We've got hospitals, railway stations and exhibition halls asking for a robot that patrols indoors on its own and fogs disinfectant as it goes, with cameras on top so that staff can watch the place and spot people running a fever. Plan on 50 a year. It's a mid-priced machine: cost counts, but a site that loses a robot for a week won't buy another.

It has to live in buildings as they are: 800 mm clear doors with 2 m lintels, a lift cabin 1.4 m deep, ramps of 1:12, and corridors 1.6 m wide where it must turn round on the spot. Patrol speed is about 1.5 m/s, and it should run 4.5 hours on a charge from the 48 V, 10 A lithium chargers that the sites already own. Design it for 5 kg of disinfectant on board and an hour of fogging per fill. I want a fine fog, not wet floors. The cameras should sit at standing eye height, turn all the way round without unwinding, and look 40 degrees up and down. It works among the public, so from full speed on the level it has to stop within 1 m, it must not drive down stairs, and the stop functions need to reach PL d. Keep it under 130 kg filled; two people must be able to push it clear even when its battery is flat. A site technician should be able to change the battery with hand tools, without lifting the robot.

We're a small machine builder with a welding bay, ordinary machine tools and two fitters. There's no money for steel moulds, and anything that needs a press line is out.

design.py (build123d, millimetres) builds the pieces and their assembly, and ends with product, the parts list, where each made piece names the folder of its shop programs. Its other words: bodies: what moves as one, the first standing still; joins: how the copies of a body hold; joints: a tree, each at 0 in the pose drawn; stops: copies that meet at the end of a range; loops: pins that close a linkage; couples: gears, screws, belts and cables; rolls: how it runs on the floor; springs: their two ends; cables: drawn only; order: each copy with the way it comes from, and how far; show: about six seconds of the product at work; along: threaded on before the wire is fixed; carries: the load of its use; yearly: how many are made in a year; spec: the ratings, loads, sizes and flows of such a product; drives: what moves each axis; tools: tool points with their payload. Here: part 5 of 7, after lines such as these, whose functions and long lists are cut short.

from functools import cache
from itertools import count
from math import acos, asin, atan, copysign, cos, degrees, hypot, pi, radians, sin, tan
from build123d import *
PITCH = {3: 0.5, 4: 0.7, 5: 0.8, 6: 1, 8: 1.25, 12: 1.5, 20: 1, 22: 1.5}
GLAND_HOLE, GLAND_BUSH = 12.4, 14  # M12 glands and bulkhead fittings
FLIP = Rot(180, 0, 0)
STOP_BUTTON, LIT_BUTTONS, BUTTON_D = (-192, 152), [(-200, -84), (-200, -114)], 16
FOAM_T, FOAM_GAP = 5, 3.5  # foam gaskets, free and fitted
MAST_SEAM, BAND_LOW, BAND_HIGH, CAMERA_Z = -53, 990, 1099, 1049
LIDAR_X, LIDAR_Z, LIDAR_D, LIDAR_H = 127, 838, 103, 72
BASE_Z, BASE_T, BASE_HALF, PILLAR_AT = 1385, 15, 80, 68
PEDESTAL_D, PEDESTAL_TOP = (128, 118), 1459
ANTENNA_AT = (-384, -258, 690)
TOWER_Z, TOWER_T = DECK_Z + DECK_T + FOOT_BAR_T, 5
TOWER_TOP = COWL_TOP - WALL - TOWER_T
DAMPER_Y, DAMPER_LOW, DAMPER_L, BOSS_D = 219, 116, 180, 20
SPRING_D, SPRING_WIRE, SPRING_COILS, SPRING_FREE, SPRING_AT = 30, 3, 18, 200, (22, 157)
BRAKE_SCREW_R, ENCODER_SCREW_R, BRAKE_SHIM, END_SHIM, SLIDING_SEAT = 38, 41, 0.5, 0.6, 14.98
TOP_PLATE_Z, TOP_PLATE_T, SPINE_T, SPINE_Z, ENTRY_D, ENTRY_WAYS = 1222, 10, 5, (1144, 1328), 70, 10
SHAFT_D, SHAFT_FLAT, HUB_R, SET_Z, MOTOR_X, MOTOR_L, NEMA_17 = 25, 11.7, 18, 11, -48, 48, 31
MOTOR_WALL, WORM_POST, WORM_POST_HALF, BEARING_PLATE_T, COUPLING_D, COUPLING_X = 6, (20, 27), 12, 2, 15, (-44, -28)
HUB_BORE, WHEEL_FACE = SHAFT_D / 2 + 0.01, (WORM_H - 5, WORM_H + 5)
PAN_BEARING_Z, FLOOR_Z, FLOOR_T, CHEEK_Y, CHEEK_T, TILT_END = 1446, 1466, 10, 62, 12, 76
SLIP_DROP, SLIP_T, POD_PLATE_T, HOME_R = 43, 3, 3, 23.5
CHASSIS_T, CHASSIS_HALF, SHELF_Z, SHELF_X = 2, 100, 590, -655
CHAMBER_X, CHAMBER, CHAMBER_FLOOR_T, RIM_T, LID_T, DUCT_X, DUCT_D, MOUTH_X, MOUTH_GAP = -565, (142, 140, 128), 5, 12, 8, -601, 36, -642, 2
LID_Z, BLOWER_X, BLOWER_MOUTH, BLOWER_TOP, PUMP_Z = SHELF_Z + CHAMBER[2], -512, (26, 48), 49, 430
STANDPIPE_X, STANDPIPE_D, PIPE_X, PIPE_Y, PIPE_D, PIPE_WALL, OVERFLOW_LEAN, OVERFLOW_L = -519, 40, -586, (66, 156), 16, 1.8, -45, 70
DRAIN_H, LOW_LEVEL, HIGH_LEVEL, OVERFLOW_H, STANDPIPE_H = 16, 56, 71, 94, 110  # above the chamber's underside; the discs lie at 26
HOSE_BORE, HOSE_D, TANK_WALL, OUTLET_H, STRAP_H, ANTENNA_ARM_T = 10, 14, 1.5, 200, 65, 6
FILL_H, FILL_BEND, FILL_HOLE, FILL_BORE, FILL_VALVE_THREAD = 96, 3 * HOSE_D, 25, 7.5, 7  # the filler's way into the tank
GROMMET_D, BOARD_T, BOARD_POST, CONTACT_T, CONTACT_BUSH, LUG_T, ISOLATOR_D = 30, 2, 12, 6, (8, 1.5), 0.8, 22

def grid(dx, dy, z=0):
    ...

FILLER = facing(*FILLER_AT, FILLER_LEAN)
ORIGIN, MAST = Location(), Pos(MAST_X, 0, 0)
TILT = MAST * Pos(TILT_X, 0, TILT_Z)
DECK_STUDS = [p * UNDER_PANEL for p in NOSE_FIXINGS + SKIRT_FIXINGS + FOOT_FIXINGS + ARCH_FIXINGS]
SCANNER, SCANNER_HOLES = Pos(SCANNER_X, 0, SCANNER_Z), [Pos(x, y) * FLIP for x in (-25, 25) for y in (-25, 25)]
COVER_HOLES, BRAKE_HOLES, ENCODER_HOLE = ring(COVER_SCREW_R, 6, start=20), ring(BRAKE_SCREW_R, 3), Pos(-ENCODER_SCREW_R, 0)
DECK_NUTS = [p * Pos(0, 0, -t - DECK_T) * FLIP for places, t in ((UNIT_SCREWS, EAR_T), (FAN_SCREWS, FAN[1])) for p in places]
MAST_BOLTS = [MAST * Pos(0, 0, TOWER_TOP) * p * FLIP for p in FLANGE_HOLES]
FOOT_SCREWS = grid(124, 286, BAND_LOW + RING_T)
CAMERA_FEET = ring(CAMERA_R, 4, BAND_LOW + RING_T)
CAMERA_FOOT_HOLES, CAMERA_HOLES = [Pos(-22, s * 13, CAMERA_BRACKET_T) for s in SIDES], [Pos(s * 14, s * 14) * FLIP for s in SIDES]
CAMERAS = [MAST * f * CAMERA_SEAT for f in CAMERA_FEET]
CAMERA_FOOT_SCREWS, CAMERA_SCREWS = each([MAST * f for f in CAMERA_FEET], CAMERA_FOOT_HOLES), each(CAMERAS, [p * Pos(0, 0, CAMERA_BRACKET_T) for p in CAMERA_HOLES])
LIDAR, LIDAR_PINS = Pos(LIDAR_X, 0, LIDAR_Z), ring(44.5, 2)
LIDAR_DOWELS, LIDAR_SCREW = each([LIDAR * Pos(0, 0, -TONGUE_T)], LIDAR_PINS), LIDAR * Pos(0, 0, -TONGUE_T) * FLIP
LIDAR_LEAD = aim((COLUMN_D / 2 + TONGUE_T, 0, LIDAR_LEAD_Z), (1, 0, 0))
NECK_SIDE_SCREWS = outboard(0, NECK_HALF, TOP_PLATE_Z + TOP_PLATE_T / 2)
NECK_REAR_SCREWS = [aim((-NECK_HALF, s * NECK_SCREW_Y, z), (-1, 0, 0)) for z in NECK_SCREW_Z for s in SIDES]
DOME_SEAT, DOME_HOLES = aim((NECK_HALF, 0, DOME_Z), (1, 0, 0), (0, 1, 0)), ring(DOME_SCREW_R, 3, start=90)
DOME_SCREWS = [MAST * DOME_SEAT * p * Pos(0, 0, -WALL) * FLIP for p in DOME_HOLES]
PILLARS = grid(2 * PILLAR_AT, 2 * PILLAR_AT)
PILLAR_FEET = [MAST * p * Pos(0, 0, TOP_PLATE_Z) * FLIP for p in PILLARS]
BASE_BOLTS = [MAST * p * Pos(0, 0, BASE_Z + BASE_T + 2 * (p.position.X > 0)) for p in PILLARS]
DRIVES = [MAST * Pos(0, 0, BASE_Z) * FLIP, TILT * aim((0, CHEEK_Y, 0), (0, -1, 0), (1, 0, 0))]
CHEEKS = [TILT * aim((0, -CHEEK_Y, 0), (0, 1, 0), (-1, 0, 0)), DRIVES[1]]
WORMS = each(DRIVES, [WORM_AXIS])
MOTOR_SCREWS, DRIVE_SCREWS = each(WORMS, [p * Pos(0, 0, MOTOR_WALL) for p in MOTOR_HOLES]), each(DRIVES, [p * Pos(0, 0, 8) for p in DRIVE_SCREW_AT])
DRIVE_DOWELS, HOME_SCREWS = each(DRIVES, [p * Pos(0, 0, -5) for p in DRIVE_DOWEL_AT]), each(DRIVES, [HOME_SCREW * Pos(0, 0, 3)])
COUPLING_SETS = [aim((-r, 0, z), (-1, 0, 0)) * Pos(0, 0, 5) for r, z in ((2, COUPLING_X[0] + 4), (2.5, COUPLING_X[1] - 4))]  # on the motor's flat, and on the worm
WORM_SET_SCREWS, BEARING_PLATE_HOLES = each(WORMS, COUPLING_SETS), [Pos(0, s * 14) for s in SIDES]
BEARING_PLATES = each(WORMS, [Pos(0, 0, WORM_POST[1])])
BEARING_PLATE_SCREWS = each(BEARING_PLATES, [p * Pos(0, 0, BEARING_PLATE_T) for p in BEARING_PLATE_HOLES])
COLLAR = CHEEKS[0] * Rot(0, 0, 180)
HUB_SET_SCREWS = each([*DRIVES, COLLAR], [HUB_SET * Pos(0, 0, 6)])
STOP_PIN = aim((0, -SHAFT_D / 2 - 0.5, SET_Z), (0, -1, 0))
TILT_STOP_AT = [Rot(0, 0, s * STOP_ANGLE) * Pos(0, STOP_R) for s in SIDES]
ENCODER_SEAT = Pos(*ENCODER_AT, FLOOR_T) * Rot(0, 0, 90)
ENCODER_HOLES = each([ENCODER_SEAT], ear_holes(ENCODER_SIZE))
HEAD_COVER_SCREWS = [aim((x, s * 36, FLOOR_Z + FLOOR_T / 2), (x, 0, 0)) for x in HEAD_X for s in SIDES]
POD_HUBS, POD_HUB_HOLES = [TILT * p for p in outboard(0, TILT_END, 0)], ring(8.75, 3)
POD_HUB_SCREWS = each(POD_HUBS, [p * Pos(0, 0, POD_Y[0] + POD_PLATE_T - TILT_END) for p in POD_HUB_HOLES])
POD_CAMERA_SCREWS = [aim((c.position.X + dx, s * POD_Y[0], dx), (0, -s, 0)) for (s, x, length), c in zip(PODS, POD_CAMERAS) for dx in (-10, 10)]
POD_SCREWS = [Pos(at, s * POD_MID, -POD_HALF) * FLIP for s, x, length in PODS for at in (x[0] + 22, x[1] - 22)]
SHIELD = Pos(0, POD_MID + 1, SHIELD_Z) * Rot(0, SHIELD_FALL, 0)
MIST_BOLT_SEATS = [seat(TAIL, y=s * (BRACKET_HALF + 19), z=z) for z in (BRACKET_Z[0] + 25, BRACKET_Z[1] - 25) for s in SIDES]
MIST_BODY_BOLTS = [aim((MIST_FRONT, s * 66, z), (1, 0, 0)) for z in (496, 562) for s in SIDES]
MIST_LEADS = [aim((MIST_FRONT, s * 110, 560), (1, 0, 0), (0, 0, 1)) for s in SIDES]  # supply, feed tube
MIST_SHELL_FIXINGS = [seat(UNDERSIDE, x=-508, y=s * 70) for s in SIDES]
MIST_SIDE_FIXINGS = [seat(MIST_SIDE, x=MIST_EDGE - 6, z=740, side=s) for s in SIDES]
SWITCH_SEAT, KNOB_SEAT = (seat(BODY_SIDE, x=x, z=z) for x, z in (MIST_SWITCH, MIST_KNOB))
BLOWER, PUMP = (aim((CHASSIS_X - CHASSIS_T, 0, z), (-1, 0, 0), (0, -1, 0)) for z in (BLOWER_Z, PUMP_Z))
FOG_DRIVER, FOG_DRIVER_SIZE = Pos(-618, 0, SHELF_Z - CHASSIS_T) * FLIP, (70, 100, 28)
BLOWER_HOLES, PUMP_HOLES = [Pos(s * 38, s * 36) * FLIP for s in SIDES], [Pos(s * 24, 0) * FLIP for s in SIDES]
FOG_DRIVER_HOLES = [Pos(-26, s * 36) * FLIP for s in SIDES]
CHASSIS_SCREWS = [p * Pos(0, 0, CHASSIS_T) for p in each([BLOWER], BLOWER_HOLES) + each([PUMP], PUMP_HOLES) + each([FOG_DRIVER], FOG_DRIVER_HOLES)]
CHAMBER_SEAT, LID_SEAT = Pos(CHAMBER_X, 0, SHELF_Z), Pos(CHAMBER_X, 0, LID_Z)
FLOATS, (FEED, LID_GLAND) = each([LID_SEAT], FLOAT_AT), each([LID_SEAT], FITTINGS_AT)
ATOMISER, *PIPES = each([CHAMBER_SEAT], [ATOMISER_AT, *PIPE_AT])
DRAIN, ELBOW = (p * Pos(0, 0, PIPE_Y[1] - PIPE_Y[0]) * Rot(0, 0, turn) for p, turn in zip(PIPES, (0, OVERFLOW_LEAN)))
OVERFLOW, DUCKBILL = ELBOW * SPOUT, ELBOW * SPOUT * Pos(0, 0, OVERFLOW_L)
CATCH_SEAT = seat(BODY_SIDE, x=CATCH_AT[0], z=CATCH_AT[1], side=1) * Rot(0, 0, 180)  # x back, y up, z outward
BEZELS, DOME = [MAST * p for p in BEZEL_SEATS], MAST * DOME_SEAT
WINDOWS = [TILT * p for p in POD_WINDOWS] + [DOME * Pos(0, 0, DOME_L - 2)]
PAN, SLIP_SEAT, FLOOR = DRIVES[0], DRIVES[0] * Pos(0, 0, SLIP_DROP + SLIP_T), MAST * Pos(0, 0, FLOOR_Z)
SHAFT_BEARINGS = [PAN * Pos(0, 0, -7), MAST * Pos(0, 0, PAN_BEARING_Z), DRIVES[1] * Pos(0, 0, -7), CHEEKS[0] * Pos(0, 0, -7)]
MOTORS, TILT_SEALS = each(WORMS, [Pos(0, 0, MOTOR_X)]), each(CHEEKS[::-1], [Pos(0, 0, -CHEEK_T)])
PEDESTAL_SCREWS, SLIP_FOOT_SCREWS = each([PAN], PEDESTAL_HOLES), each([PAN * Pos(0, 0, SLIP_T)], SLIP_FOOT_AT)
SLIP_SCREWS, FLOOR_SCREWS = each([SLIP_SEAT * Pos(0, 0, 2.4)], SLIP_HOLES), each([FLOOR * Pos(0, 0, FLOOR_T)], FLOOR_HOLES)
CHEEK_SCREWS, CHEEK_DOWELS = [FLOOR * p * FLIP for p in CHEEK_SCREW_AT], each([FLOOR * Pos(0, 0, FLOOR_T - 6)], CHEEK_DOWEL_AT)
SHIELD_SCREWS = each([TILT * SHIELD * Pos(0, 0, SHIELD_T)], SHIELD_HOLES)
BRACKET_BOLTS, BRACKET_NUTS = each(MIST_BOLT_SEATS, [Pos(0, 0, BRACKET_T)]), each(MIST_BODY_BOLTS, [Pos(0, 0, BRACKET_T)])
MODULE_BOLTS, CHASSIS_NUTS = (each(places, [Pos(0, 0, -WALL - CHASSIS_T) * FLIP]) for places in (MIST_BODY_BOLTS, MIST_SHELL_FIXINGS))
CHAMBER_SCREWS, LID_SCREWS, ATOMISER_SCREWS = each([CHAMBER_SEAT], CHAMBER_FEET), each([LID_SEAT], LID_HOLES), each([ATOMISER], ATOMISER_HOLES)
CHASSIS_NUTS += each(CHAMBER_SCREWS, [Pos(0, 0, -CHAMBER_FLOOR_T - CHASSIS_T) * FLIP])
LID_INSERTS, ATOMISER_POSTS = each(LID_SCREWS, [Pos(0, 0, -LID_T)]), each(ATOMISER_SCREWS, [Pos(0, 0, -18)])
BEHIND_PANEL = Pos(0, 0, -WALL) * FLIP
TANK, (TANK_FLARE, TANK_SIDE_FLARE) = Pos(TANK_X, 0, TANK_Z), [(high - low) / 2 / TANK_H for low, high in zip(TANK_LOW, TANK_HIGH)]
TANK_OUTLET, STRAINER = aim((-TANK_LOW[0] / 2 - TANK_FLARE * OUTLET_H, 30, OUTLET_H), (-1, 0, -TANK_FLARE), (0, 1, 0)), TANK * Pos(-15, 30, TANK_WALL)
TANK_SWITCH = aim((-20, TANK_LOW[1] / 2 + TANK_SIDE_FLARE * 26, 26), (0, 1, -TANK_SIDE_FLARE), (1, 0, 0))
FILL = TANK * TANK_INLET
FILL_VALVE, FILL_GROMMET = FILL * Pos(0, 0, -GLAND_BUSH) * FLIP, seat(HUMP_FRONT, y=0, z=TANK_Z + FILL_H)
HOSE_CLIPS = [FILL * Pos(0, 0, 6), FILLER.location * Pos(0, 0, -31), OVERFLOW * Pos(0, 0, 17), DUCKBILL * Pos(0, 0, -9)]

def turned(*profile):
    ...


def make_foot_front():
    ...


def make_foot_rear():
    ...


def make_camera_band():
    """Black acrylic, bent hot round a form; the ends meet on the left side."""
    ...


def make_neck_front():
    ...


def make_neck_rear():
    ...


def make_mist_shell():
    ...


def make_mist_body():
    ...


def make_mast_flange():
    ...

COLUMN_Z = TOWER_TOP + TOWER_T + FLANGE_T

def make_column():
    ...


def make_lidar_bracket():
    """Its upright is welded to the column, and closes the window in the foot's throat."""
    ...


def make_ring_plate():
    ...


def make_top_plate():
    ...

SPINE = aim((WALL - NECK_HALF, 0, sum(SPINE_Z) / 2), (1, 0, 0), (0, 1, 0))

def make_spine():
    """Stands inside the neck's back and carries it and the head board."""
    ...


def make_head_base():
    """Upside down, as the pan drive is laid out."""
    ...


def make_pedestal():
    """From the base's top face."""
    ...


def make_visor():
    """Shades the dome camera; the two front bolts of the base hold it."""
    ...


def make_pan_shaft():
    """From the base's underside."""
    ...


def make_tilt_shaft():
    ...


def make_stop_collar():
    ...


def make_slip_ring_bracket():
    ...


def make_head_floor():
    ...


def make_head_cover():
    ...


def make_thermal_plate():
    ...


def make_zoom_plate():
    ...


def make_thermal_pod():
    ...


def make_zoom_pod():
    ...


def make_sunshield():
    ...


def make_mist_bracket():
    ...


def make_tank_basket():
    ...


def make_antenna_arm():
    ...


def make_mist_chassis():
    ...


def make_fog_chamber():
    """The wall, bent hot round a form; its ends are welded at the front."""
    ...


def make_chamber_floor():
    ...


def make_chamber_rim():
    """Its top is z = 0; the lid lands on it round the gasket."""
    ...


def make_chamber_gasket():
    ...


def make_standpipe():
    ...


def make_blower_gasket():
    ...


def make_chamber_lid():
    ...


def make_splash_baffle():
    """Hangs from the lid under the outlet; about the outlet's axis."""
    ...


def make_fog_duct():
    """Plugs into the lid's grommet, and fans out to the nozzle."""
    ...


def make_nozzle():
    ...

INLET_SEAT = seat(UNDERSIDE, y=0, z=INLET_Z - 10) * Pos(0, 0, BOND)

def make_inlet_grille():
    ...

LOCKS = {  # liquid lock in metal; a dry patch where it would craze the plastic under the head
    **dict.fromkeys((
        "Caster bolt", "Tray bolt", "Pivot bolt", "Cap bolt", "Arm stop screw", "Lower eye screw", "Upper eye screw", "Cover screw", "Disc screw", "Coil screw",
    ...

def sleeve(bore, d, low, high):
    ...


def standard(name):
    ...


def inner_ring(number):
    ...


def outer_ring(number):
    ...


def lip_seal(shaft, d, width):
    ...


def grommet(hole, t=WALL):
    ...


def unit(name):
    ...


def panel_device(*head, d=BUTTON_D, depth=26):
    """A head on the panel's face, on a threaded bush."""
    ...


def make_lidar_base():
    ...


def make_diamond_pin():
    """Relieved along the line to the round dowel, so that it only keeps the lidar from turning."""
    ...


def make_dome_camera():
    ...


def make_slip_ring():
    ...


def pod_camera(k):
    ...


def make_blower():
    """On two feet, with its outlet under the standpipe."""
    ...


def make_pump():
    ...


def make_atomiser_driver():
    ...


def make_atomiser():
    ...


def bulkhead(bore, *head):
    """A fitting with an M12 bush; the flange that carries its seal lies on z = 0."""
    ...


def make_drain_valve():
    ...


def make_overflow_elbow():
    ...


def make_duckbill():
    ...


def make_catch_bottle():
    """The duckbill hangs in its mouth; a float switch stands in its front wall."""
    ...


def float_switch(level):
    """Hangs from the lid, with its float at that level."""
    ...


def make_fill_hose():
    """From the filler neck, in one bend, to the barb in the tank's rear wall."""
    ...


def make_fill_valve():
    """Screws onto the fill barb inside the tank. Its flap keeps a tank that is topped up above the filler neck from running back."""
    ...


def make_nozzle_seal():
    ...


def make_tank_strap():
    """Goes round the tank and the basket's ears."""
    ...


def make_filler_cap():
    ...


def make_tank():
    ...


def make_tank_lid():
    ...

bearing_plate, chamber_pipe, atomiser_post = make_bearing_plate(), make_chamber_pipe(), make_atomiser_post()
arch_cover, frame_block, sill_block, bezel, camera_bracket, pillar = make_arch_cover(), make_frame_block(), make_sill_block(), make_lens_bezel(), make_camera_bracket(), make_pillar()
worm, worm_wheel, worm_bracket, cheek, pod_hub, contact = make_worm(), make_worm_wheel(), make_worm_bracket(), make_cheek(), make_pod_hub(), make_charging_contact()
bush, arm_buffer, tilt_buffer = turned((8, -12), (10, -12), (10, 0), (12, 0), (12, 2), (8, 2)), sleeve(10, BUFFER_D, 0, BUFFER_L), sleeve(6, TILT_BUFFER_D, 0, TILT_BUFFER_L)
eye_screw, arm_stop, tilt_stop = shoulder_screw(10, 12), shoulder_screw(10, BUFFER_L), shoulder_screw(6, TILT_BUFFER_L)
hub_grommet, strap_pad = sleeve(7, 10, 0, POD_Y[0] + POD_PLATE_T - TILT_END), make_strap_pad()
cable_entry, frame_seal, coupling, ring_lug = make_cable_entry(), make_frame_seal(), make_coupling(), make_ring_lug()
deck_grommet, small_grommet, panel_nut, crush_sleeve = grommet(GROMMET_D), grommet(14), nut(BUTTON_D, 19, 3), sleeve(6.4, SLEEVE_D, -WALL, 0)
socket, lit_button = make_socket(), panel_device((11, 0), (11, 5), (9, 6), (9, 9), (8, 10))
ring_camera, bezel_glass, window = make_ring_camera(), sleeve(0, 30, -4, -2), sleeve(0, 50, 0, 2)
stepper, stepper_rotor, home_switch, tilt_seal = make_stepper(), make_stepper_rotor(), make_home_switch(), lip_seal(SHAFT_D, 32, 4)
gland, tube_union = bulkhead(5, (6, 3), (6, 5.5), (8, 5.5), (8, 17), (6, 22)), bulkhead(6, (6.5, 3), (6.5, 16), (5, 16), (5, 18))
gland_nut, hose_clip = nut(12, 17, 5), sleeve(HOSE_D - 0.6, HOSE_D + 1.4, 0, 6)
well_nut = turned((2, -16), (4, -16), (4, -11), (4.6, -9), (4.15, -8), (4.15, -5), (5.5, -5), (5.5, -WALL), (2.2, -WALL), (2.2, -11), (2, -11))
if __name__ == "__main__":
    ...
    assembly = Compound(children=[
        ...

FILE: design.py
        MAST * Pos(0, 0, TOWER_TOP + TOWER_T) * make_mast_flange(),  # Mast flange-1
        MAST * Pos(0, 0, COLUMN_Z) * make_column(),  # Column-1
        MAST * Pos(0, 0, BAND_LOW) * make_ring_plate(),  # Ring plate-1
        MAST * Pos(0, 0, TOP_PLATE_Z) * make_top_plate(),  # Top plate-1
        MAST * SPINE * make_spine(),  # Spine-1
        MAST * make_lidar_bracket(),  # Lidar bracket-1
        MAST * LIDAR_LEAD * Pos(0, 0, -10) * hub_grommet,  # Lidar grommet-1
        LIDAR_DOWELS[0] * standard("Lidar dowel"),  # Lidar dowel-1
        LIDAR_DOWELS[1] * make_diamond_pin(),  # Diamond pin-1
        *[p * standard("Mast bolt") for p in MAST_BOLTS],  # Mast bolt, thread lock
        *[MAST * p * camera_bracket for p in CAMERA_FEET],  # Camera bracket
        *[p * ring_camera for p in CAMERAS],  # Ring camera
        *[p * standard("Camera screw") for p in CAMERA_SCREWS],  # Camera screw, thread lock
        *[p * standard("Camera foot screw") for p in CAMERA_FOOT_SCREWS],  # Camera foot screw, thread lock
        MAST * make_foot_front(),  # Foot front-1
        MAST * make_foot_rear(),  # Foot rear-1
        *[MAST * p * standard("Foot screw") for p in FOOT_SCREWS],  # Foot screw
        LIDAR * make_lidar_base(),  # Lidar base-1
        LIDAR * sleeve(LIDAR_D - 7, LIDAR_D - 2, 16, 56),  # Lidar window-1
        LIDAR * turned((0, 56), (LIDAR_D / 2, 56), (LIDAR_D / 2, LIDAR_H, 3), (0, LIDAR_H)),  # Lidar cap-1
        LIDAR * turned((0, 11.1), (5, 11.1), (5, 16.1), (42, 16.1), (42, 55.9), (0, 55.9)),  # Lidar rotor-1
        LIDAR_SCREW * standard("Lidar screw"),  # Lidar screw, thread lock-1
        MAST * make_camera_band(),  # Camera band-1
        *[p * bezel for p in BEZELS],  # Lens bezel
        *[p * bezel_glass for p in BEZELS],  # Bezel glass
        MAST * make_neck_front(),  # Neck front-1
        MAST * make_neck_rear(),  # Neck rear-1
        *[MAST * p * standard("Neck side screw") for p in NECK_SIDE_SCREWS],  # Neck side screw, nylon patch
        *[MAST * p * standard("Neck rear screw") for p in NECK_REAR_SCREWS],  # Neck rear screw, nylon patch
        DOME * make_dome_camera(),  # Dome camera-1
        *[p * standard("Dome screw") for p in DOME_SCREWS],  # Dome screw, nylon patch
        *[MAST * p * Pos(0, 0, TOP_PLATE_Z + TOP_PLATE_T) * pillar for p in PILLARS],  # Pillar
        *[p * standard("Pillar bolt") for p in PILLAR_FEET],  # Pillar bolt, thread lock

        PAN * make_head_base(),  # Head base-1
        MAST * Pos(0, 0, BASE_Z + BASE_T) * make_pedestal(),  # Pedestal-1
        MAST * Pos(0, 0, BASE_Z + BASE_T) * make_visor(),  # Visor-1
        *[p * standard("Pedestal screw") for p in PEDESTAL_SCREWS],  # Pedestal screw, thread lock
        *[p * standard("Base bolt") for p in BASE_BOLTS],  # Base bolt, thread lock
        MAST * Pos(0, 0, BASE_Z) * make_pan_shaft(),  # Pan shaft-1
        DRIVES[1] * Pos(0, 0, CHEEK_Y) * make_tilt_shaft(),  # Tilt shaft-1
        *[p * inner_ring(6805) for p in SHAFT_BEARINGS],  # Shaft bearing inner
        *[p * outer_ring(6805) for p in SHAFT_BEARINGS],  # Shaft bearing outer

        MAST * Pos(0, 0, PEDESTAL_TOP) * FLIP * lip_seal(28, 38, 5),  # Pan seal-1
        *[p * tilt_seal for p in TILT_SEALS],  # Tilt seal
        *[p * worm_wheel for p in DRIVES],  # Worm wheel
        *[p * Pos(0, HOME_R, WHEEL_FACE[0]) * standard("Home magnet") for p in DRIVES],  # Home magnet
        *[p * standard("Hub set screw") for p in HUB_SET_SCREWS],  # Hub set screw, thread lock
        *[p * worm_bracket for p in DRIVES],  # Worm bracket
        *[p * standard("Drive dowel") for p in DRIVE_DOWELS],  # Drive dowel
        *[p * standard("Drive screw") for p in DRIVE_SCREWS],  # Drive screw, thread lock
        *[p * worm for p in WORMS],  # Worm
        *[p * Pos(0, 0, -WORM_POST[0] - 5) * inner_ring(688) for p in WORMS],  # Worm bearing inner
        *[p * Pos(0, 0, -WORM_POST[0] - 5) * outer_ring(688) for p in WORMS],  # Worm bearing outer
        *[p * Pos(0, 0, -5) * inner_ring(6800) for p in BEARING_PLATES],  # Tip bearing inner
        *[p * Pos(0, 0, -5) * outer_ring(6800) for p in BEARING_PLATES],  # Tip bearing outer
        *[p * bearing_plate for p in BEARING_PLATES],  # Bearing plate
        *[p * standard("Bearing plate screw") for p in BEARING_PLATE_SCREWS],  # Bearing plate screw, thread lock
        *[p * coupling for p in WORMS],  # Coupling
        *[p * stepper for p in MOTORS],  # Stepper
        *[p * stepper_rotor for p in MOTORS],  # Stepper rotor
        *[p * standard("Motor screw") for p in MOTOR_SCREWS],  # Motor screw, thread lock
        *[p * standard("Worm set screw") for p in WORM_SET_SCREWS],  # Worm set screw, thread lock
        *[p * home_switch for p in DRIVES],  # Home switch
        *[p * standard("Home screw") for p in HOME_SCREWS],  # Home screw, thread lock
        PAN * make_slip_ring_bracket(),  # Slip ring bracket-1
        SLIP_SEAT * make_slip_ring(),  # Slip ring-1
        SLIP_SEAT * turned((0, -18), (6.45, -18), (6.45, -0.1), (4, -0.1), (4, 4), (6, 4), (6, 24), (0, 24)),  # Slip ring rotor-1
        *[p * standard("Slip foot screw") for p in SLIP_FOOT_SCREWS],  # Slip foot screw, thread lock
        *[p * standard("Slip ring screw") for p in SLIP_SCREWS],  # Slip ring screw, thread lock
        FLOOR * make_head_floor(),  # Head floor-1
        *[p * standard("Floor screw") for p in FLOOR_SCREWS],  # Floor screw, thread lock
        FLOOR * ENCODER_SEAT * unit("Video server"),  # Video server-1
        *[FLOOR * p * standard("Video screw") for p in ENCODER_HOLES],  # Video screw, thread lock
        *[p * cheek for p in CHEEKS],  # Cheek
        *[p * standard("Cheek dowel") for p in CHEEK_DOWELS],  # Cheek dowel
        *[p * standard("Cheek screw") for p in CHEEK_SCREWS],  # Cheek screw, thread lock
        COLLAR * make_stop_collar(),  # Stop collar-1
        COLLAR * STOP_PIN * standard("Stop pin"),  # Stop pin-1
        *[CHEEKS[0] * p * tilt_buffer for p in TILT_STOP_AT],  # Tilt buffer
        *[CHEEKS[0] * p * tilt_stop for p in TILT_STOP_AT],  # Tilt stop screw, thread lock
        MAST * make_head_cover(),  # Head cover-1
        *[MAST * p * standard("Head cover screw") for p in HEAD_COVER_SCREWS],  # Head cover screw, nylon patch
        *[p * pod_hub for p in POD_HUBS],  # Pod hub
        *[p * hub_grommet for p in (*POD_HUBS, TILT * Pos(0, 0, 7))],  # Hub grommet
        *[p * standard("Pod hub screw") for p in POD_HUB_SCREWS],  # Pod hub screw, thread lock
        TILT * make_thermal_plate(),  # Thermal plate-1
        TILT * make_zoom_plate(),  # Zoom plate-1
        TILT * pod_camera(0),  # Thermal camera-1
        TILT * pod_camera(1),  # Zoom camera-1
        *[TILT * p * standard("Pod camera screw") for p in POD_CAMERA_SCREWS],  # Pod camera screw, thread lock
        TILT * make_thermal_pod(),  # Thermal pod-1
        TILT * make_zoom_pod(),  # Zoom pod-1
        *[TILT * p * standard("Pod screw") for p in POD_SCREWS],  # Pod screw, nylon patch
        WINDOWS[0] * window,  # Thermal window-1
        *[p * window for p in WINDOWS[1:]],  # Camera window
        TILT * SHIELD * make_sunshield(),  # Sunshield-1
        *[p * standard("Shield screw") for p in SHIELD_SCREWS],  # Shield screw

        ORIGIN * make_mist_bracket(),  # Mist bracket-1
        ORIGIN * make_tank_basket(),  # Tank basket-1
        ORIGIN * make_antenna_arm(),  # Antenna arm-1
        Pos(*ANTENNA_AT) * turned((0, -6), (3, -6), (3, 0), (6, 0), (6, 12), (1.6, 18), (1.6, 105), (3, 107), (3, 140), (1.2, 142), (1.2, 280), (2.5, 281), (2.5, 287), (0, 287)),  # Antenna-1
        *[p * standard("Bracket nut") for p in BRACKET_NUTS],  # Bracket nut
        *[p * crush_sleeve for p in MIST_BOLT_SEATS + MIST_BODY_BOLTS],  # Crush sleeve
        *[p * standard("Bracket bolt") for p in BRACKET_BOLTS],  # Bracket bolt, nylon patch
        ORIGIN * make_mist_body(),  # Mist body-1
        ORIGIN * make_mist_chassis(),  # Mist chassis-1
        *[p * standard("Module bolt") for p in MODULE_BOLTS],  # Module bolt, nylon patch
        *[p * standard("Deck nut") for p in CHASSIS_NUTS],  # Chassis nut
        MIST_LEADS[0] * gland,  # Module plug-1
        MIST_LEADS[1] * small_grommet,  # Tube grommet-1
        Pos(BLOWER_X, 0, SHELF_Z - CHASSIS_T) * FLIP * make_blower_gasket(),  # Blower gasket-1
        BLOWER * make_blower(),  # Blower-1
        PUMP * make_pump(),  # Pump-1
        FOG_DRIVER * make_atomiser_driver(),  # Atomiser driver-1
        *[p * standard("Chassis screw") for p in CHASSIS_SCREWS],  # Chassis screw, thread lock
        CHAMBER_SEAT * make_fog_chamber(),  # Fog chamber-1
        CHAMBER_SEAT * make_chamber_floor(),  # Chamber floor-1
        LID_SEAT * make_chamber_rim(),  # Chamber rim-1
        *[p * standard("Lid insert") for p in LID_INSERTS],  # Lid insert
        Pos(STANDPIPE_X, 0, SHELF_Z + CHAMBER_FLOOR_T) * make_standpipe(),  # Standpipe-1
        *[p * chamber_pipe for p in PIPES],  # Chamber pipe
        *[p * atomiser_post for p in ATOMISER_POSTS],  # Atomiser post
        *[p * standard("Chamber screw") for p in CHAMBER_SCREWS],  # Chamber screw, nylon patch
        DRAIN * make_drain_valve(),  # Drain valve-1
        ELBOW * make_overflow_elbow(),  # Overflow elbow-1
        OVERFLOW * sleeve(HOSE_BORE, HOSE_D, 14, OVERFLOW_L),  # Overflow hose-1
        DUCKBILL * make_duckbill(),  # Duckbill valve-1
        CATCH_SEAT * make_catch_bottle(),  # Catch bottle-1
        ATOMISER * make_atomiser(),  # Atomiser-1
        *[p * standard("Atomiser screw") for p in ATOMISER_SCREWS],  # Atomiser screw
        LID_SEAT * Pos(0, 0, -FOAM_GAP) * make_chamber_gasket(),  # Chamber gasket-1
        LID_SEAT * make_chamber_lid(),  # Chamber lid-1
        *[p * standard("Lid screw") for p in LID_SCREWS],  # Lid screw, nylon patch
        Pos(DUCT_X, 0, LID_Z) * make_splash_baffle(),  # Splash baffle-1
        Pos(DUCT_X, 0, LID_Z + LID_T) * grommet(DUCT_D + 8, LID_T),  # Duct grommet-1
        FLOATS[0] * float_switch(LOW_LEVEL),  # Low float switch-1
        FLOATS[1] * float_switch(HIGH_LEVEL),  # High float switch-1
        *[p * standard("Float nut") for p in FLOATS],  # Float nut
        FILL * bulkhead(FILL_BORE, (HOSE_BORE / 2, 3), (HOSE_BORE / 2, 14), (5.6, 14), (4.7, 19)),  # Fill barb-1
        FILL_VALVE * make_fill_valve(),  # Fill check valve-1
        FILL_GROMMET * grommet(FILL_HOLE),  # Fill grommet-1
        ORIGIN * make_fill_hose(),  # Fill hose-1
        *[p * hose_clip for p in HOSE_CLIPS],  # Hose clip
        *[p * tube_union for p in (FEED, TANK * TANK_OUTLET)],  # Tube union
        ORIGIN * make_fog_duct(),  # Fog duct-1
        FILLER.location * turned((4, -34), (5.2, -34), (5.2, -22), (20.9, -10), (20.9, 0), (26, 0), (26, 2), (22, 2), (22, 16), (18.5, 16), (18.5, -9), (4, -20)),  # Filler neck-1
        FILLER.location * make_filler_cap(),  # Filler cap-1
        SWITCH_SEAT * lit_button,  # Mist switch-1
        KNOB_SEAT * panel_device((8, 0), (8, 8), (7, 9), d=10, depth=16),  # Mist knob-1
        KNOB_SEAT * BEHIND_PANEL * standard("Knob nut"),  # Knob nut-1
        ORIGIN * make_mist_shell(),  # Mist shell-1
        ORIGIN * make_nozzle(),  # Nozzle-1
        ORIGIN * make_nozzle_seal(),  # Nozzle seal-1
        INLET_SEAT * make_inlet_grille(),  # Inlet grille-1
        *[p * standard("Mist shell screw") for p in MIST_SHELL_FIXINGS],  # Mist shell screw, nylon patch
        *[p * well_nut for p in MIST_SIDE_FIXINGS],  # Well nut
        *[p * standard("Mist side screw") for p in MIST_SIDE_FIXINGS],  # Mist side screw
        TANK * make_tank(),  # Tank-1
        STRAINER * turned((0, 0), (10, 0), (10, 16), (5, 20), (5, 30), (0, 30)),  # Strainer-1
        TANK * TANK_SWITCH * turned((0, -28), (5, -28), (5, -GLAND_BUSH), (6, -GLAND_BUSH), (6, 0), (8.5, 0), (8.5, 3), (5, 3), (5, 10), (0, 10)),  # Tank float switch-1
        TANK * make_tank_strap(),  # Tank strap-1
        TANK * make_tank_lid(),  # Tank lid-1
    ])


# What the product is made of

STEEL, ALLOY, SHEET, STAINLESS = "mild steel S235", "aluminium 6061-T6", "aluminium 5052-H32", "stainless steel 304"
WHITE, DARK, BLACK, POWDER = "#f1f1f4 paint", "#23252b paint", "black plastic", "black paint"
MADE = [
    (STEEL, POWDER, ["Rail", "Cross tube", "Base post", "Top bar", "Rear caster plate", "Front caster plate", "Belly plate", "Bumper carrier", "Pivot boss", "Buffer boss", "Damper boss",
                     "Foot bar", "Tower post", "Tower plate", "Lower tail arm", "Upper tail arm", "Tail plate", "Mist bracket", "Tank basket", "Antenna arm", "Carrier boss", "Carrier pin", "Loom rail"]),
    (STEEL, "zinc steel", ["Axle cap", "Battery strap", "Scanner bracket", "Slip ring bracket", "Thermal plate", "Zoom plate", "Bearing plate"]),
    ("steel C45", "blackened steel", ["Axle", "Pivot pin", "Worm", "Pan shaft", "Tilt shaft"]),
    ("spring steel", "blackened steel", ["Spring"]),
    (ALLOY, POWDER, ["Swing arm"]),
    (ALLOY, "aluminium", ["Stator carrier", "Wheel rim", "Wheel cover", "Mast flange", "Column", "Ring plate", "Top plate", "Spine", "Pillar", "Worm bracket", "Head floor", "Cheek",
                          "Stop collar", "Pod hub"]),
    (ALLOY, WHITE, ["Head base", "Pedestal"]),
    (SHEET, "aluminium", ["Deck", "Camera bracket", "Battery tray"]),
    (SHEET, WHITE, ["Visor", "Sunshield", "Lidar bracket"]),
    (STAINLESS, STAINLESS, ["Mist chassis"]),
    ("phosphor bronze", "bronze", ["Worm wheel"]),
    ("copper", "nickel", ["Charging contact"]),
    ("ABS", WHITE, ["Front shell", "Right frame", "Left frame", "Skirt", "Mist shell"]),
    ("ABS", DARK, ["Rear shell", "Sill", "Cowl", "Mist body"]),
    ("resin", WHITE, ["Right fin liner", "Left fin liner", "Foot front", "Foot rear", "Neck front", "Neck rear", "Head cover", "Thermal pod", "Zoom pod", "Nozzle"]),
    ("resin", DARK, ["Arch cover", "Socket bay", "Lens bezel", "Inlet grille", "Release guard", "Bar fairing"]),
    ("resin", "#a52a34 plastic", ["Right tail lens", "Left tail lens"]),
    ("resin", "#8f9096 plastic", ["Right head lens", "Left head lens"]),
    ("resin", "white plastic", ["Fog duct"]),
    ("PA12", "white plastic", ["Frame block", "Sill block", "Pin socket"]),
    ("PP", "white plastic", ["Fog chamber", "Chamber floor", "Chamber rim", "Chamber lid", "Splash baffle", "Standpipe", "Chamber pipe", "Atomiser post"]),
    ("acrylic", BLACK, ["Camera band"]),
    ("foam", "black rubber", ["Chamber gasket", "Blower gasket", "Cowl seal", "Mast seal"]),
    ("FR4", "green", ["Power board", "Head board"]),
]


def xyz(point):
    return [round(v, 4) for v in (point.position if isinstance(point, Location) else point)]


def way_of(place, sign=1):
    return xyz(Plane(place).z_dir * sign)


def thread(d, places, start, end, male=False, pitch=None):
    """Threads that reach from start to end under each place."""
    return [{"male": male, "d": d, "pitch": pitch or PITCH[d], "from": xyz(p * Pos(0, 0, -start)), "to": xyz(p * Pos(0, 0, -end))} for p in places]


def bought(name, finish, grams, threads=None, **more):
    return {"bought": name, "finish": finish, "grams": grams, **({"threads": threads} if threads else {}), **more}


CASTER, DAMPER = "swivel caster 75 mm, polyurethane, 100 kg, plate 95 x 65", "oil damper 180 mm at mid-stroke, stroke 80, threaded body"
HUB_MOTOR, BRAKE, ENCODER = "frameless outer-rotor motor 48 V 200 W, 7 N m, 20 poles", "spring-applied brake 24 V 19 W, 15 N m", "magnetic ring encoder 5 V, 4096 counts"
LIDAR_UNIT, STEPPER, SLIP_RING = "16-line lidar with its own motor and encoder, 12 V 8 W", "NEMA 17 stepper motor 24 V 1.2 A, 0.6 N m, short shaft, with encoder", "capsule slip ring, 18 ways of 2 A and Ethernet"
STAINLESS_PARTS = ("Base bolt", "Bracket bolt", "Module bolt", "Atomiser screw", "Shield screw", "Float nut")
ISOLATOR_UNIT = "key isolator switch 58 V 50 A"
BUSH_THREAD, M12_BUSH = thread(BUTTON_D, [ORIGIN], 0, 10, True, 1), thread(12, [ORIGIN], 0, GLAND_BUSH, True)
UNIT_NAMES = {
    "Computer": ("fanless computer 12 V 45 W, with CAN", "#3a3c40 paint", 2200),
    "Servo driver": ("servo driver 48 V 15 A, CAN, with safe torque off, inrush limiter, encoder output and brake terminals", POWDER, 380),
    "Converter 24 V": ("DC-DC converter 48 V to 24 V 15 A", "aluminium", 480), "Converter 12 V": ("DC-DC converter 48 V to 12 V 10 A, with four fused outputs", "aluminium", 480),
    "Converter 5 V": ("DC-DC converter 48 V to 5 V 10 A", "aluminium", 450), "Network switch": ("Ethernet switch, 12 ports with PoE, 48 V 8 W", "blue paint", 620),
    "Radio router": ("4G and Wi-Fi router 12 V 6 W", POWDER, 260), "Inertial sensor": ("inertial sensor 5 V", "orange paint", 60),
    "Audio amplifier": ("class D audio amplifier 12 V, line input, 2 x 8 W into 8 ohm", POWDER, 70),
    "Contactor": ("DC contactor 48 V 50 A, coil 24 V, with mirror contact", BLACK, 330), "Fuse box": ("fuse box 58 V with a main fuse of 40 A and seven branch fuses", BLACK, 240),
    "Charge relay": ("voltage-sensing charge relay 58 V 15 A with blocking diode, its coil fed by the charger", BLACK, 120),
    "Safety relay": ("configurable safety relay 24 V, PL d, with speed monitor, monitored reset and four contacts of 6 A", "yellow plastic", 380),
    "Brake release": ("brake release unit 24 V 2 A, with its own protected 1.2 Ah cells, thermistor, charger, changeover relay and varistor", BLACK, 480),
    "Shell plug": ("modular plug and socket, 24 poles of 10 A and one coaxial, with terminals", "grey plastic", 70),
    "Video server": ("two-channel video server, PoE 3 W, with two 12 V outputs", POWDER, 50),
}
BOUGHT = {
    **{name: bought(*entry) for name, entry in UNIT_NAMES.items()},
    "Fan": bought("fan 24 V 2 W, 80 mm", BLACK, 85), "Fan filter": bought("washable filter mat 84 x 6, on hook tape", "black rubber", 2, material="foam"),
    "Drop sensor": bought("laser distance sensor 24 V 1 W, 3 m, with switching output", BLACK, 45),
    "Rear drop sensor": bought("laser distance sensor 24 V 1 W, 3 m, with switching output, housing without ears", BLACK, 40),
    "Battery plug": bought("two-pole battery plug and socket 50 A, with two signal pins", "grey plastic", 70),
    "Junction box": bought("potted junction box, 12 leads to one loom", BLACK, 45), "Lead clip": bought("self-adhesive cable clip 13 mm", BLACK, 2),
    "Cable entry": bought("rubber cable entry plate for a 70 mm hole, ten ways with strain relief", "black rubber", 40, material="rubber EPDM"),
    "Hood seal": bought("self-adhesive EPDM foam strip 12 x 8", "black rubber", 16, material="foam"),
    "Frame seal": bought("self-adhesive EPDM foam strip 12 x 8", "black rubber", 5, material="foam"),
    "Brake shim": bought("shim washer DIN 988, 4 x 8, chosen from 0.1 to 1", "steel", 0.2),
    "End shim": bought("shim washer 15 x 20, hard steel, chosen from 0.3 to 0.9 in steps of 0.05", "steel", 0.6),
    "Coupling": bought("Oldham coupling 15 x 16, bores 5, 1.6 N m", "aluminium", 7, thread(3, COUPLING_SETS, 0, 4.4)),
    "Contact bush": bought("brass shoulder bush 4.3 x 8 x 3", "brass", 2, material="brass"), "Ring lug": bought("crimp ring terminal M4, 2.5 mm2, tinned copper", "nickel", 1, material="copper"),
    "Release button": bought("hold-to-run push button 16 mm, 24 V, two contacts", BLACK, 14, BUSH_THREAD),
    "Caster top": bought(CASTER, "zinc steel", 230), "Caster fork": bought(CASTER, "blackened steel", 260), "Caster wheel": bought(CASTER, BLACK, 70),
    "Caster tread": bought(CASTER, "#8f8368 rubber", 50),
    "Pivot bush": bought("flanged bronze bush 16 x 20 x 14", "bronze", 14),
    "Arm buffer": bought("polyurethane rubber bush 10 x 20 x 25, 90 Shore A", "black rubber", 7, material="TPU"),
    "Tilt buffer": bought("polyurethane rubber bush 6 x 12 x 16, 90 Shore A", "black rubber", 2, material="TPU"),
    "Arm stop screw": bought("shoulder screw ISO 7379, 10 x 25, M8", "blackened steel", 30, thread(8, [ORIGIN], 0, 13, True)),
    "Tilt stop screw": bought("shoulder screw ISO 7379, 6 x 16, M5", "blackened steel", 7, thread(5, [ORIGIN], 0, 9.5, True)),
    "Axle grommet": bought("rubber sealing insert for cables of 7 and 4.5 mm in a 13 mm hole", "black rubber", 1, material="rubber EPDM"),
    "Lead bush": bought("PTFE bush 7.8 x 9 x 7", "white plastic", 0.3, material="PTFE"),
    "Damper rod": bought(DAMPER, "chrome", 60), "Damper body": bought(DAMPER, POWDER, 130, thread(20, [Pos(0, 0, DAMPER_L - 15)], 0, 40, True)),
    "Spring collar": bought("self-locking ring nut GUK M20 x 1", "steel", 22, thread(20, [Pos(0, 0, SPRING_AT[1])], -7.4, 0)),
    **{name: bought("shoulder screw ISO 7379, 10 x 12, M8", "blackened steel", 24, thread(8, [ORIGIN], 0, 13, True)) for name in ("Lower eye screw", "Upper eye screw")},
    "Hub stator": bought(HUB_MOTOR, "copper", 1450), "Magnet ring": bought(HUB_MOTOR, "steel", 640),
    "Brake coil": bought(BRAKE, "blackened steel", 340, thread(4, BRAKE_HOLES, BRAKE_SHIM - 31, -19)), "Brake disc": bought(BRAKE, "steel", 160, thread(4, BRAKE_HOLES, -13, -18.8)),
    "Encoder head": bought(ENCODER, BLACK, 4), "Encoder ring": bought(ENCODER, "steel", 16),
    "Tyre": bought("solid rubber tyre 220 x 48", "#2c2a2b rubber", 620, material="rubber"),
    "Axle seal": bought("lip seal 20 x 35 x 5, NBR", "black rubber", 6, material="rubber NBR"), "Cover O-ring": bought("O-ring 150 x 1.5, NBR", "black rubber", 1, material="rubber NBR"),
    "Pan seal": bought("lip seal 28 x 38 x 5, NBR", "black rubber", 5, material="rubber NBR"), "Tilt seal": bought("lip seal 25 x 32 x 4, NBR", "black rubber", 3, material="rubber NBR"),
    **{f"{name} bearing {half}": {"bought": f"BEARING {number}"} for name, number in (("Rim", 6004), ("Cover", 6002), ("Shaft", 6805), ("Worm", 688), ("Tip", 6800)) for half in ("inner", "outer")},
    "Battery": bought("LiFePO4 battery 48 V 30 Ah with protection board, thermistor and CAN gauge", "#27408b paint", 13000),
    "Low scanner": bought("safety laser scanner 24 V 6 W, PL d, protective field to 5 m", BLACK, 800, thread(4, SCANNER_HOLES, 0, 8)),
    **{f"{name} grommet": bought("rubber sleeve grommet 7 x 10 x 12", "black rubber", 1, material="rubber") for name in ("Hub", "Lidar")},
    "Duct grommet": bought("EPDM grommet for a 40 mm pipe in a 44 mm hole", "black rubber", 5, material="rubber EPDM"), "Strap pad": bought("self-adhesive EPDM pad 150 x 24 x 4", "black rubber", 12, material="rubber EPDM"),
    "Deck grommet": bought("rubber grommet for a 30 mm hole", "black rubber", 3, material="rubber"),
    **{f"{name} grommet": bought("rubber grommet for a 14 mm hole", "black rubber", 1, material="rubber") for name in ("Tube", "Column")},
    "Stop button": bought("emergency stop button 16 mm, two contacts, 24 V 3 A", "#b01c28 plastic", 22, BUSH_THREAD),
    "Reset button": bought("lit push button 16 mm, 24 V, blue", "#4f86ff plastic", 14, BUSH_THREAD), "Start button": bought("lit push button 16 mm, 24 V, green", "#59d98a plastic", 14, BUSH_THREAD),
    "Mist switch": bought("lit latching switch 16 mm, 24 V, red", "#ff3038 plastic", 14, BUSH_THREAD),
    "Mist knob": bought("knob potentiometer 10 k, bush M10", "aluminium", 6, thread(10, [ORIGIN], 0, 10, True, 0.75)),
    "Blue socket": bought("capped data socket 16 mm", "#2d6fd6 plastic", 16, BUSH_THREAD), "Black socket": bought("capped charging socket 16 mm, 58 V 10 A", BLACK, 18, BUSH_THREAD),
    "Green socket": bought("capped pendant socket 16 mm", "#1d7a4c plastic", 16, BUSH_THREAD),
    "Isolator": bought(ISOLATOR_UNIT, "#c8323a plastic", 90, thread(ISOLATOR_D, [ORIGIN], -7, 2.5, True)), "Isolator key": bought(ISOLATOR_UNIT, "#c8323a plastic", 8),
    "Isolator nut": bought("ring nut M22 x 1.5", "#c8323a plastic", 3, thread(ISOLATOR_D, [FLIP], 0, 5)),
    **{name: bought("panel nut M16 x 1", "nickel", 3, thread(BUTTON_D, [FLIP], 0, 3, pitch=1)) for name in ("Panel nut", "Socket nut")},
    "Red light bar": bought("LED warning bar 24 V 3 W, red", "#6e1c38 plastic", 70), "Blue light bar": bought("LED warning bar 24 V 3 W, blue", "#23244e plastic", 70),
    "Head lamp": bought("LED module 24 V 2 W, white", "white plastic", 16), "Tail lamp": bought("LED module 24 V 2 W, red", "red plastic", 26),
    "Nose sonar": bought("twin ultrasonic sensor 5 V, white", "white plastic", 14), "Tail sonar": bought("twin ultrasonic sensor 5 V, black", BLACK, 14),
    "Floor sensor": bought("infrared distance sensor 5 V", BLACK, 4), "Speaker": bought("loudspeaker 96 mm, 8 ohm 10 W", BLACK, 260),
    "Front bumper": bought("rubber safety edge 34 x 16 with contact strip, cut to length", "#26262a rubber", 330, material="rubber EPDM"),
    "Rear bumper": bought("rubber safety edge 34 x 16 with contact strip, cut to length", "#26262a rubber", 340, material="rubber EPDM"),
    "Ring camera": bought("network camera module, PoE 2 W, fisheye lens", BLACK, 30, thread(3, CAMERA_HOLES, 0, 8)),
    "Bezel glass": bought("glass window 30 x 2", "clear", 4, material="glass"), "Camera window": bought("optical window 50 x 2", "#14161c plastic", 12, material="glass"),
    "Thermal window": bought("germanium window 50 x 2, 8 to 14 microns", "#14161c plastic", 21, material="germanium"),
    "Lidar base": bought(LIDAR_UNIT, "aluminium", 270, thread(6, [FLIP], 0, 9)), "Lidar window": bought(LIDAR_UNIT, "#16304e plastic", 40), "Lidar cap": bought(LIDAR_UNIT, "aluminium", 170),
    "Lidar rotor": bought(LIDAR_UNIT, BLACK, 350), "Diamond pin": bought("diamond locating pin, shank 4 x 5, head 3.92 x 5, stainless", STAINLESS, 1),
    "Dome camera": bought("turret network camera, PoE 5 W", WHITE, 720, thread(4, [FLIP * Rot(0, 0, 180) * p for p in DOME_HOLES], 0, 9)),
    "Stepper": bought(STEPPER, POWDER, 310, thread(3, grid(NEMA_17, NEMA_17), 0, 5)), "Stepper rotor": bought(STEPPER, "steel", 80),
    "Home switch": bought("Hall home switch 5 V", BLACK, 3), "Slip ring": bought(SLIP_RING, BLACK, 25), "Slip ring rotor": bought(SLIP_RING, BLACK, 10),
    "Thermal camera": bought("thermal camera core 12 V 2 W", BLACK, 140, thread(3, POD_CAMERA_SCREWS[:2], POD_PLATE_T, POD_PLATE_T + 8)),
    "Zoom camera": bought("zoom block camera 12 V 5 W", BLACK, 320, thread(3, POD_CAMERA_SCREWS[2:], POD_PLATE_T, POD_PLATE_T + 8)),
    "Antenna": bought("sprung whip antenna, stud M6", POWDER, 25, thread(6, [ORIGIN], 0, 6, True)), "Crush sleeve": bought("spacer 6.4 x 10 x 3", STAINLESS, 1),
    "Chassis nut": bought("clinch nut M4, hardened stainless A286, for stainless sheet to 90 HRB", "stainless steel", 0.7, thread(4, [ORIGIN], -2, 0.9)),
    "Blower": bought("blower 24 V 12 W, 97 mm, potted", BLACK, 190, thread(4, BLOWER_HOLES, 0, 9)), "Pump": bought("peristaltic pump 24 V 5 W, 100 ml/min, push-fit ports for 6 mm tube", "white plastic", 130, thread(4, PUMP_HOLES, 0, 8)),
    "Atomiser driver": bought("potted atomiser driver 24 V 130 W, with level inputs and two opto-isolated status outputs", "aluminium", 300, thread(4, FOG_DRIVER_HOLES, 0, 9)),
    "Atomiser": bought("ultrasonic atomiser block, six discs of 1.7 MHz", STAINLESS, 520),
    **{f"{name} float switch": bought(f"float switch with seal, PP, M8, {stem} stem", "white plastic", 12, thread(8, [Pos(0, 0, 8)], 0, 8 + LID_T, True)) for name, stem in (("Low", "long"), ("High", "short"))},
    "Fill barb": bought("bulkhead hose barb 10 mm with seal, PP", "white plastic", 3, M12_BUSH), "Drain valve": bought("angle ball valve with a 16 mm fusion socket, PP", "white plastic", 22, material="PP"),
    "Fill check valve": bought("flap check valve M12 x 1.5 female, PP, opens at 0.5 mbar", "white plastic", 3, thread(12, [ORIGIN], 0, FILL_VALVE_THREAD), material="PP"),
    "Fill grommet": bought("EPDM grommet for a 25 mm hole", "black rubber", 2, material="rubber EPDM"),
    "Overflow elbow": bought("elbow with a 16 mm fusion socket and a 10 mm barb, PP", "white plastic", 9, material="PP"),
    "Duckbill valve": bought("duckbill check valve with a 10 mm barb, silicone, opens at 3 mbar", "white rubber", 3, material="silicone"),
    "Catch bottle": bought("square wide-mouthed bottle 0.2 l, rigid PVC, with a side-mounted float switch", "white plastic", 60),
    "Tank float switch": bought("side-mounted float switch with seal, PP, M12", "white plastic", 9, M12_BUSH),
    "Tube union": bought("push-fit bulkhead union for 6 mm tube, with seal, PP", "white plastic", 4, M12_BUSH), "Strainer": bought("weighted foot strainer for 6 mm tube, PP", "white plastic", 14),
    "Cable gland": bought("cable gland M12 x 1.5 with seal, PA, 3 to 6.5 mm", BLACK, 4, M12_BUSH), "Module plug": bought("M12 panel socket and plug with cord grip, 16 A, IP67", BLACK, 24, M12_BUSH),
    "Gland nut": bought("locknut M12 x 1.5, PA", BLACK, 1, thread(12, [FLIP], 0, 5)), "Hose clip": bought("spring hose clip 14 mm, stainless", STAINLESS, 2),
    **{f"{name} hose": bought("silicone hose 10 x 14", "white rubber", 10, material="silicone") for name in ("Fill", "Overflow")},
    "Nozzle seal": bought("self-adhesive EPDM foam tape 8 x 3", "black rubber", 1, material="foam"), "Tank strap": bought("hook-and-loop webbing strap 20 mm", BLACK, 14, material="fabric"),
    "Well nut": bought("rubber well nut M4 with brass insert", "black rubber", 2, thread(4, [ORIGIN], 11, 16), material="rubber EPDM"),
    "Filler neck": bought("filler neck with hose barb, ABS", BLACK, 16, thread(44, [Pos(0, 0, 16)], 0, 14, True, 3)), "Filler cap": bought("filler cap 44 mm with seal, PP", BLACK, 38, thread(44, [Pos(0, 0, 16)], 0, 13, pitch=3)),
    "Tank": bought("PP container 3.5 l with latching lid", "#d9dade plastic", 170, material="PP"), "Tank lid": bought("PP container 3.5 l with latching lid", "#e9eaee plastic", 60, material="PP"),
}


def titled(name):
    return f"{name}, {LOCKS[name]}" if name in LOCKS else name


def copies(name, count=1, group=0):
    """The names of one group of a piece's copies."""
    return [f"{titled(name)}-{group * count + k + 1}" for k in range(count)]


def kit(group, *names, **counts):
    """The copies of one side, caster or drive; a keyword gives a count other than one."""
    return [copy for name, count in {**dict.fromkeys(names, 1), **counts}.items() for copy in copies(name.replace("_", " "), count, group)]


def joined(how, many, one):
    """Joins each of many copies to one, or in equal shares to several."""
    one = [one] if isinstance(one, str) else one
    return [[copy, one[k * len(one) // len(many)], how] for k, copy in enumerate(many)]


def paired(how, count, *pairs):
    return [[f"{a}-{k + 1}", f"{b}-{k + 1}", how] for a, b in pairs for k in range(count)]


RAILS, SIDE_NAMES = copies("Rail", 2), ("right", "left")

JOINS = [
    # MIG fillets on the steel frames, TIG on the aluminium column
    *[[piece, rail, "weld"] for rail in RAILS for piece in (*kit(0, "Rear caster plate", "Front caster plate", "Cross tube", "Belly plate"), "Bumper carrier-2")],
    *joined("weld", copies("Base post", 4), RAILS), *joined("weld", copies("Base post", 4), copies("Top bar", 2)), *paired("weld", 2, ("Pivot boss", "Rail"), ("Buffer boss", "Rail")),
    *joined("weld", copies("Carrier boss", 2), RAILS), *joined("weld", copies("Carrier pin", 6), [*copies("Bumper carrier", 2), "Cross tube-1"]), *joined("weld", copies("Tower post", 4), copies("Loom rail", 2)),
    *joined("weld", copies("Damper boss", 2), ["Base post-2", "Base post-4"]), *joined("weld", copies("Tower post", 4), copies("Foot bar", 2)), *joined("weld", copies("Tower post", 4), "Tower plate-1"),
    *[join for name in ("Lower tail arm", "Upper tail arm") for to in (["Tower post-1", "Tower post-3"], "Tail plate-1") for join in joined("weld", copies(name, 2), to)],
    *joined("weld", kit(0, "Mast flange", "Ring plate", "Top plate", "Lidar bracket"), "Column-1"), ["Spine-1", "Top plate-1", "weld"], *joined("weld", kit(0, "Mist bracket", "Antenna arm"), "Tank basket-1"),
    # Hot gas on the fog chamber, and socket fusion on its pipes
    *joined("weld", kit(0, "Fog chamber", "Standpipe", Atomiser_post=2), "Chamber floor-1"), *joined("weld", kit(0, "Chamber rim", Chamber_pipe=2), "Fog chamber-1"),
    *joined("weld", kit(0, "Drain valve", "Overflow elbow"), copies("Chamber pipe", 2)), ["Splash baffle-1", "Chamber lid-1", "weld"],

    # Clinch nuts, studs, standoffs and inserts are drawn as they sit after pressing, without their serrations
    # Bearings' inner rings are a push fit, and lip seals and bushes are drawn at the size of their seats
    # Grommets, well nuts and hoses hold by their own stretch
    *joined("press", copies("Frame nut", 2), "Bumper carrier-2"), *joined("press", copies("Tray stud", 6), "Battery tray-1"),
    *joined("press", kit(0, Deck_standoff=len(DECK_STUDS), Deck_nut=len(DECK_NUTS)), "Deck-1"), *joined("press", copies("Cable entry", 2), ["Tower plate-1", "Top plate-1"]),
    *joined("press", kit(0, "Lidar grommet", "Lidar dowel", "Diamond pin"), "Lidar bracket-1"), *joined("press", copies("Lid insert", 4), "Chamber rim-1"),
    *joined("press", kit(0, "Chamber lid", "Fog duct"), "Duct grommet-1"),
    *joined("press", copies("Board standoff", 8), ["Deck-1", "Spine-1"]), *joined("press", copies("Pivot bush", 4), copies("Swing arm", 2)),
    *paired("press", 2, ("Stator carrier", "Axle"), ("Axle grommet", "Axle"), ("Lead bush", "Axle"), ("Axle seal", "Wheel rim"), ("Rim bearing outer", "Wheel rim"), ("Rim bearing inner", "Axle"),
            ("Cover bearing outer", "Wheel cover"), ("Worm bearing inner", "Worm"), ("Worm bearing outer", "Worm bracket"),
            ("Tip bearing inner", "Worm"), ("Hub grommet", "Pod hub")),
    *joined("press", copies("Shaft bearing outer", 4), ["Head base-1", "Pedestal-1", "Cheek-2", "Cheek-1"]), *joined("press", copies("Shaft bearing inner", 4), ["Pan shaft-1", "Tilt shaft-1"]),
    ["Hub grommet-3", "Tilt shaft-1", "press"], ["Pan seal-1", "Pedestal-1", "press"], *joined("press", copies("Tilt seal", 2), ["Cheek-2", "Cheek-1"]), ["Stop pin-1", "Stop collar-1", "press"],
    *joined("press", copies("Drive dowel", 4), ["Head base-1", "Cheek-2"]), *joined("press", copies("Cheek dowel", 4), "Head floor-1"),
    *joined("press", copies("Bracket nut", 4), "Mist bracket-1"), *joined("press", copies("Chassis nut", 6), "Mist chassis-1"), *joined("press", copies("Well nut", 2), "Mist body-1"),
    *joined("press", kit(0, "Fill barb", "Filler neck"), "Fill hose-1"), *joined("press", kit(0, "Overflow elbow", "Duckbill valve"), "Overflow hose-1"),
    *joined("clamp", copies("Hose clip", 4), ["Fill hose-1", "Overflow hose-1"]),

    # The light bars, their fairings, the release guard and the catch bottle sit on reclosable tape and come off before the covers do; the slip ring's rotor is bedded in silicone
    # The turret camera is sold with its window in place
    *paired("glue", 2, ("Hub stator", "Stator carrier"), ("Tyre", "Wheel rim"), ("Magnet ring", "Wheel rim"), ("Encoder ring", "Wheel cover"), ("Home magnet", "Worm wheel")),
    *paired("glue", 2, ("Strap pad", "Battery strap")), *joined("glue", kit(0, "Release guard", "Hood seal", "Mast seal", Red_light_bar=2, Blue_light_bar=2, Bar_fairing=2), "Cowl-1"),
    *joined("glue", copies("Pin socket", 4), ["Skirt-1", "Front shell-1"]), *joined("glue", copies("Junction box", 3), ["Front shell-1", "Rear shell-1", "Skirt-1"]),
    *joined("glue", copies("Lead clip", 4), ["Front shell-1", "Rear shell-1"]), *joined("glue", copies("Frame seal", 2), ["Right frame-1", "Left frame-1"]),
    *joined("glue", copies("Floor sensor", 4), ["Skirt-1", "Sill-1"]), *joined("glue", copies("Fan filter", 2), "Deck-1"),
    *joined("glue", kit(0, "Right head lens", "Left head lens", "Front bumper", Head_lamp=2, Nose_sonar=6), "Front shell-1"),
    *joined("glue", kit(0, "Right tail lens", "Left tail lens", "Cowl seal", Tail_lamp=2, Speaker=2, Tail_sonar=6), "Rear shell-1"),
    *joined("glue", copies("Rear drop sensor", 2), "Skirt-1"), ["Catch bottle-1", "Mist body-1", "glue"],
    ["Rear bumper-1", "Skirt-1", "glue"], *paired("glue", 1, ("Right fin liner", "Right frame"), ("Left fin liner", "Left frame")),
    *joined("glue", copies("Sill block", 2), "Deck-1"), *joined("glue", copies("Frame block", 6), ["Right frame-1", "Left frame-1"]), *joined("glue", copies("Lens bezel", 4), "Camera band-1"), *paired("glue", 4, ("Bezel glass", "Lens bezel")),
    *joined("glue", kit(0, "Thermal window", Camera_window=2), ["Thermal pod-1", "Zoom pod-1", "Dome camera-1"]),
    *paired("glue", 1, ("Slip ring rotor", "Pan shaft"), ("Blower gasket", "Mist chassis"), ("Filler neck", "Mist body"), ("Nozzle", "Mist shell"), ("Nozzle seal", "Nozzle"),
            ("Inlet grille", "Mist shell")),
    # The tank's strap closes by hook and loop
    ["Tank-1", "Tank basket-1", "rests"], ["Strainer-1", "Tank-1", "rests"], *joined("tie", kit(0, "Tank", "Tank basket"), "Tank strap-1"),
]


# How it moves

X, Y, Z = [1, 0, 0], [0, 1, 0], [0, 0, 1]
BACK, RIGHT, DOWN = [-1, 0, 0], [0, -1, 0], [0, 0, -1]
BODIES, JOINTS, STOPS, LOOPS, SPRINGS = {"chassis": []}, [], [], [], []


def joint(name, on, parts, at, axis, kind="hinge", **more):
    """A joint, and the body of the same name that it moves."""
    BODIES[name] = parts
    JOINTS.append({"name": name, "type": kind, "on": on, "moves": name, "at": xyz(at), "axis": axis, **more})
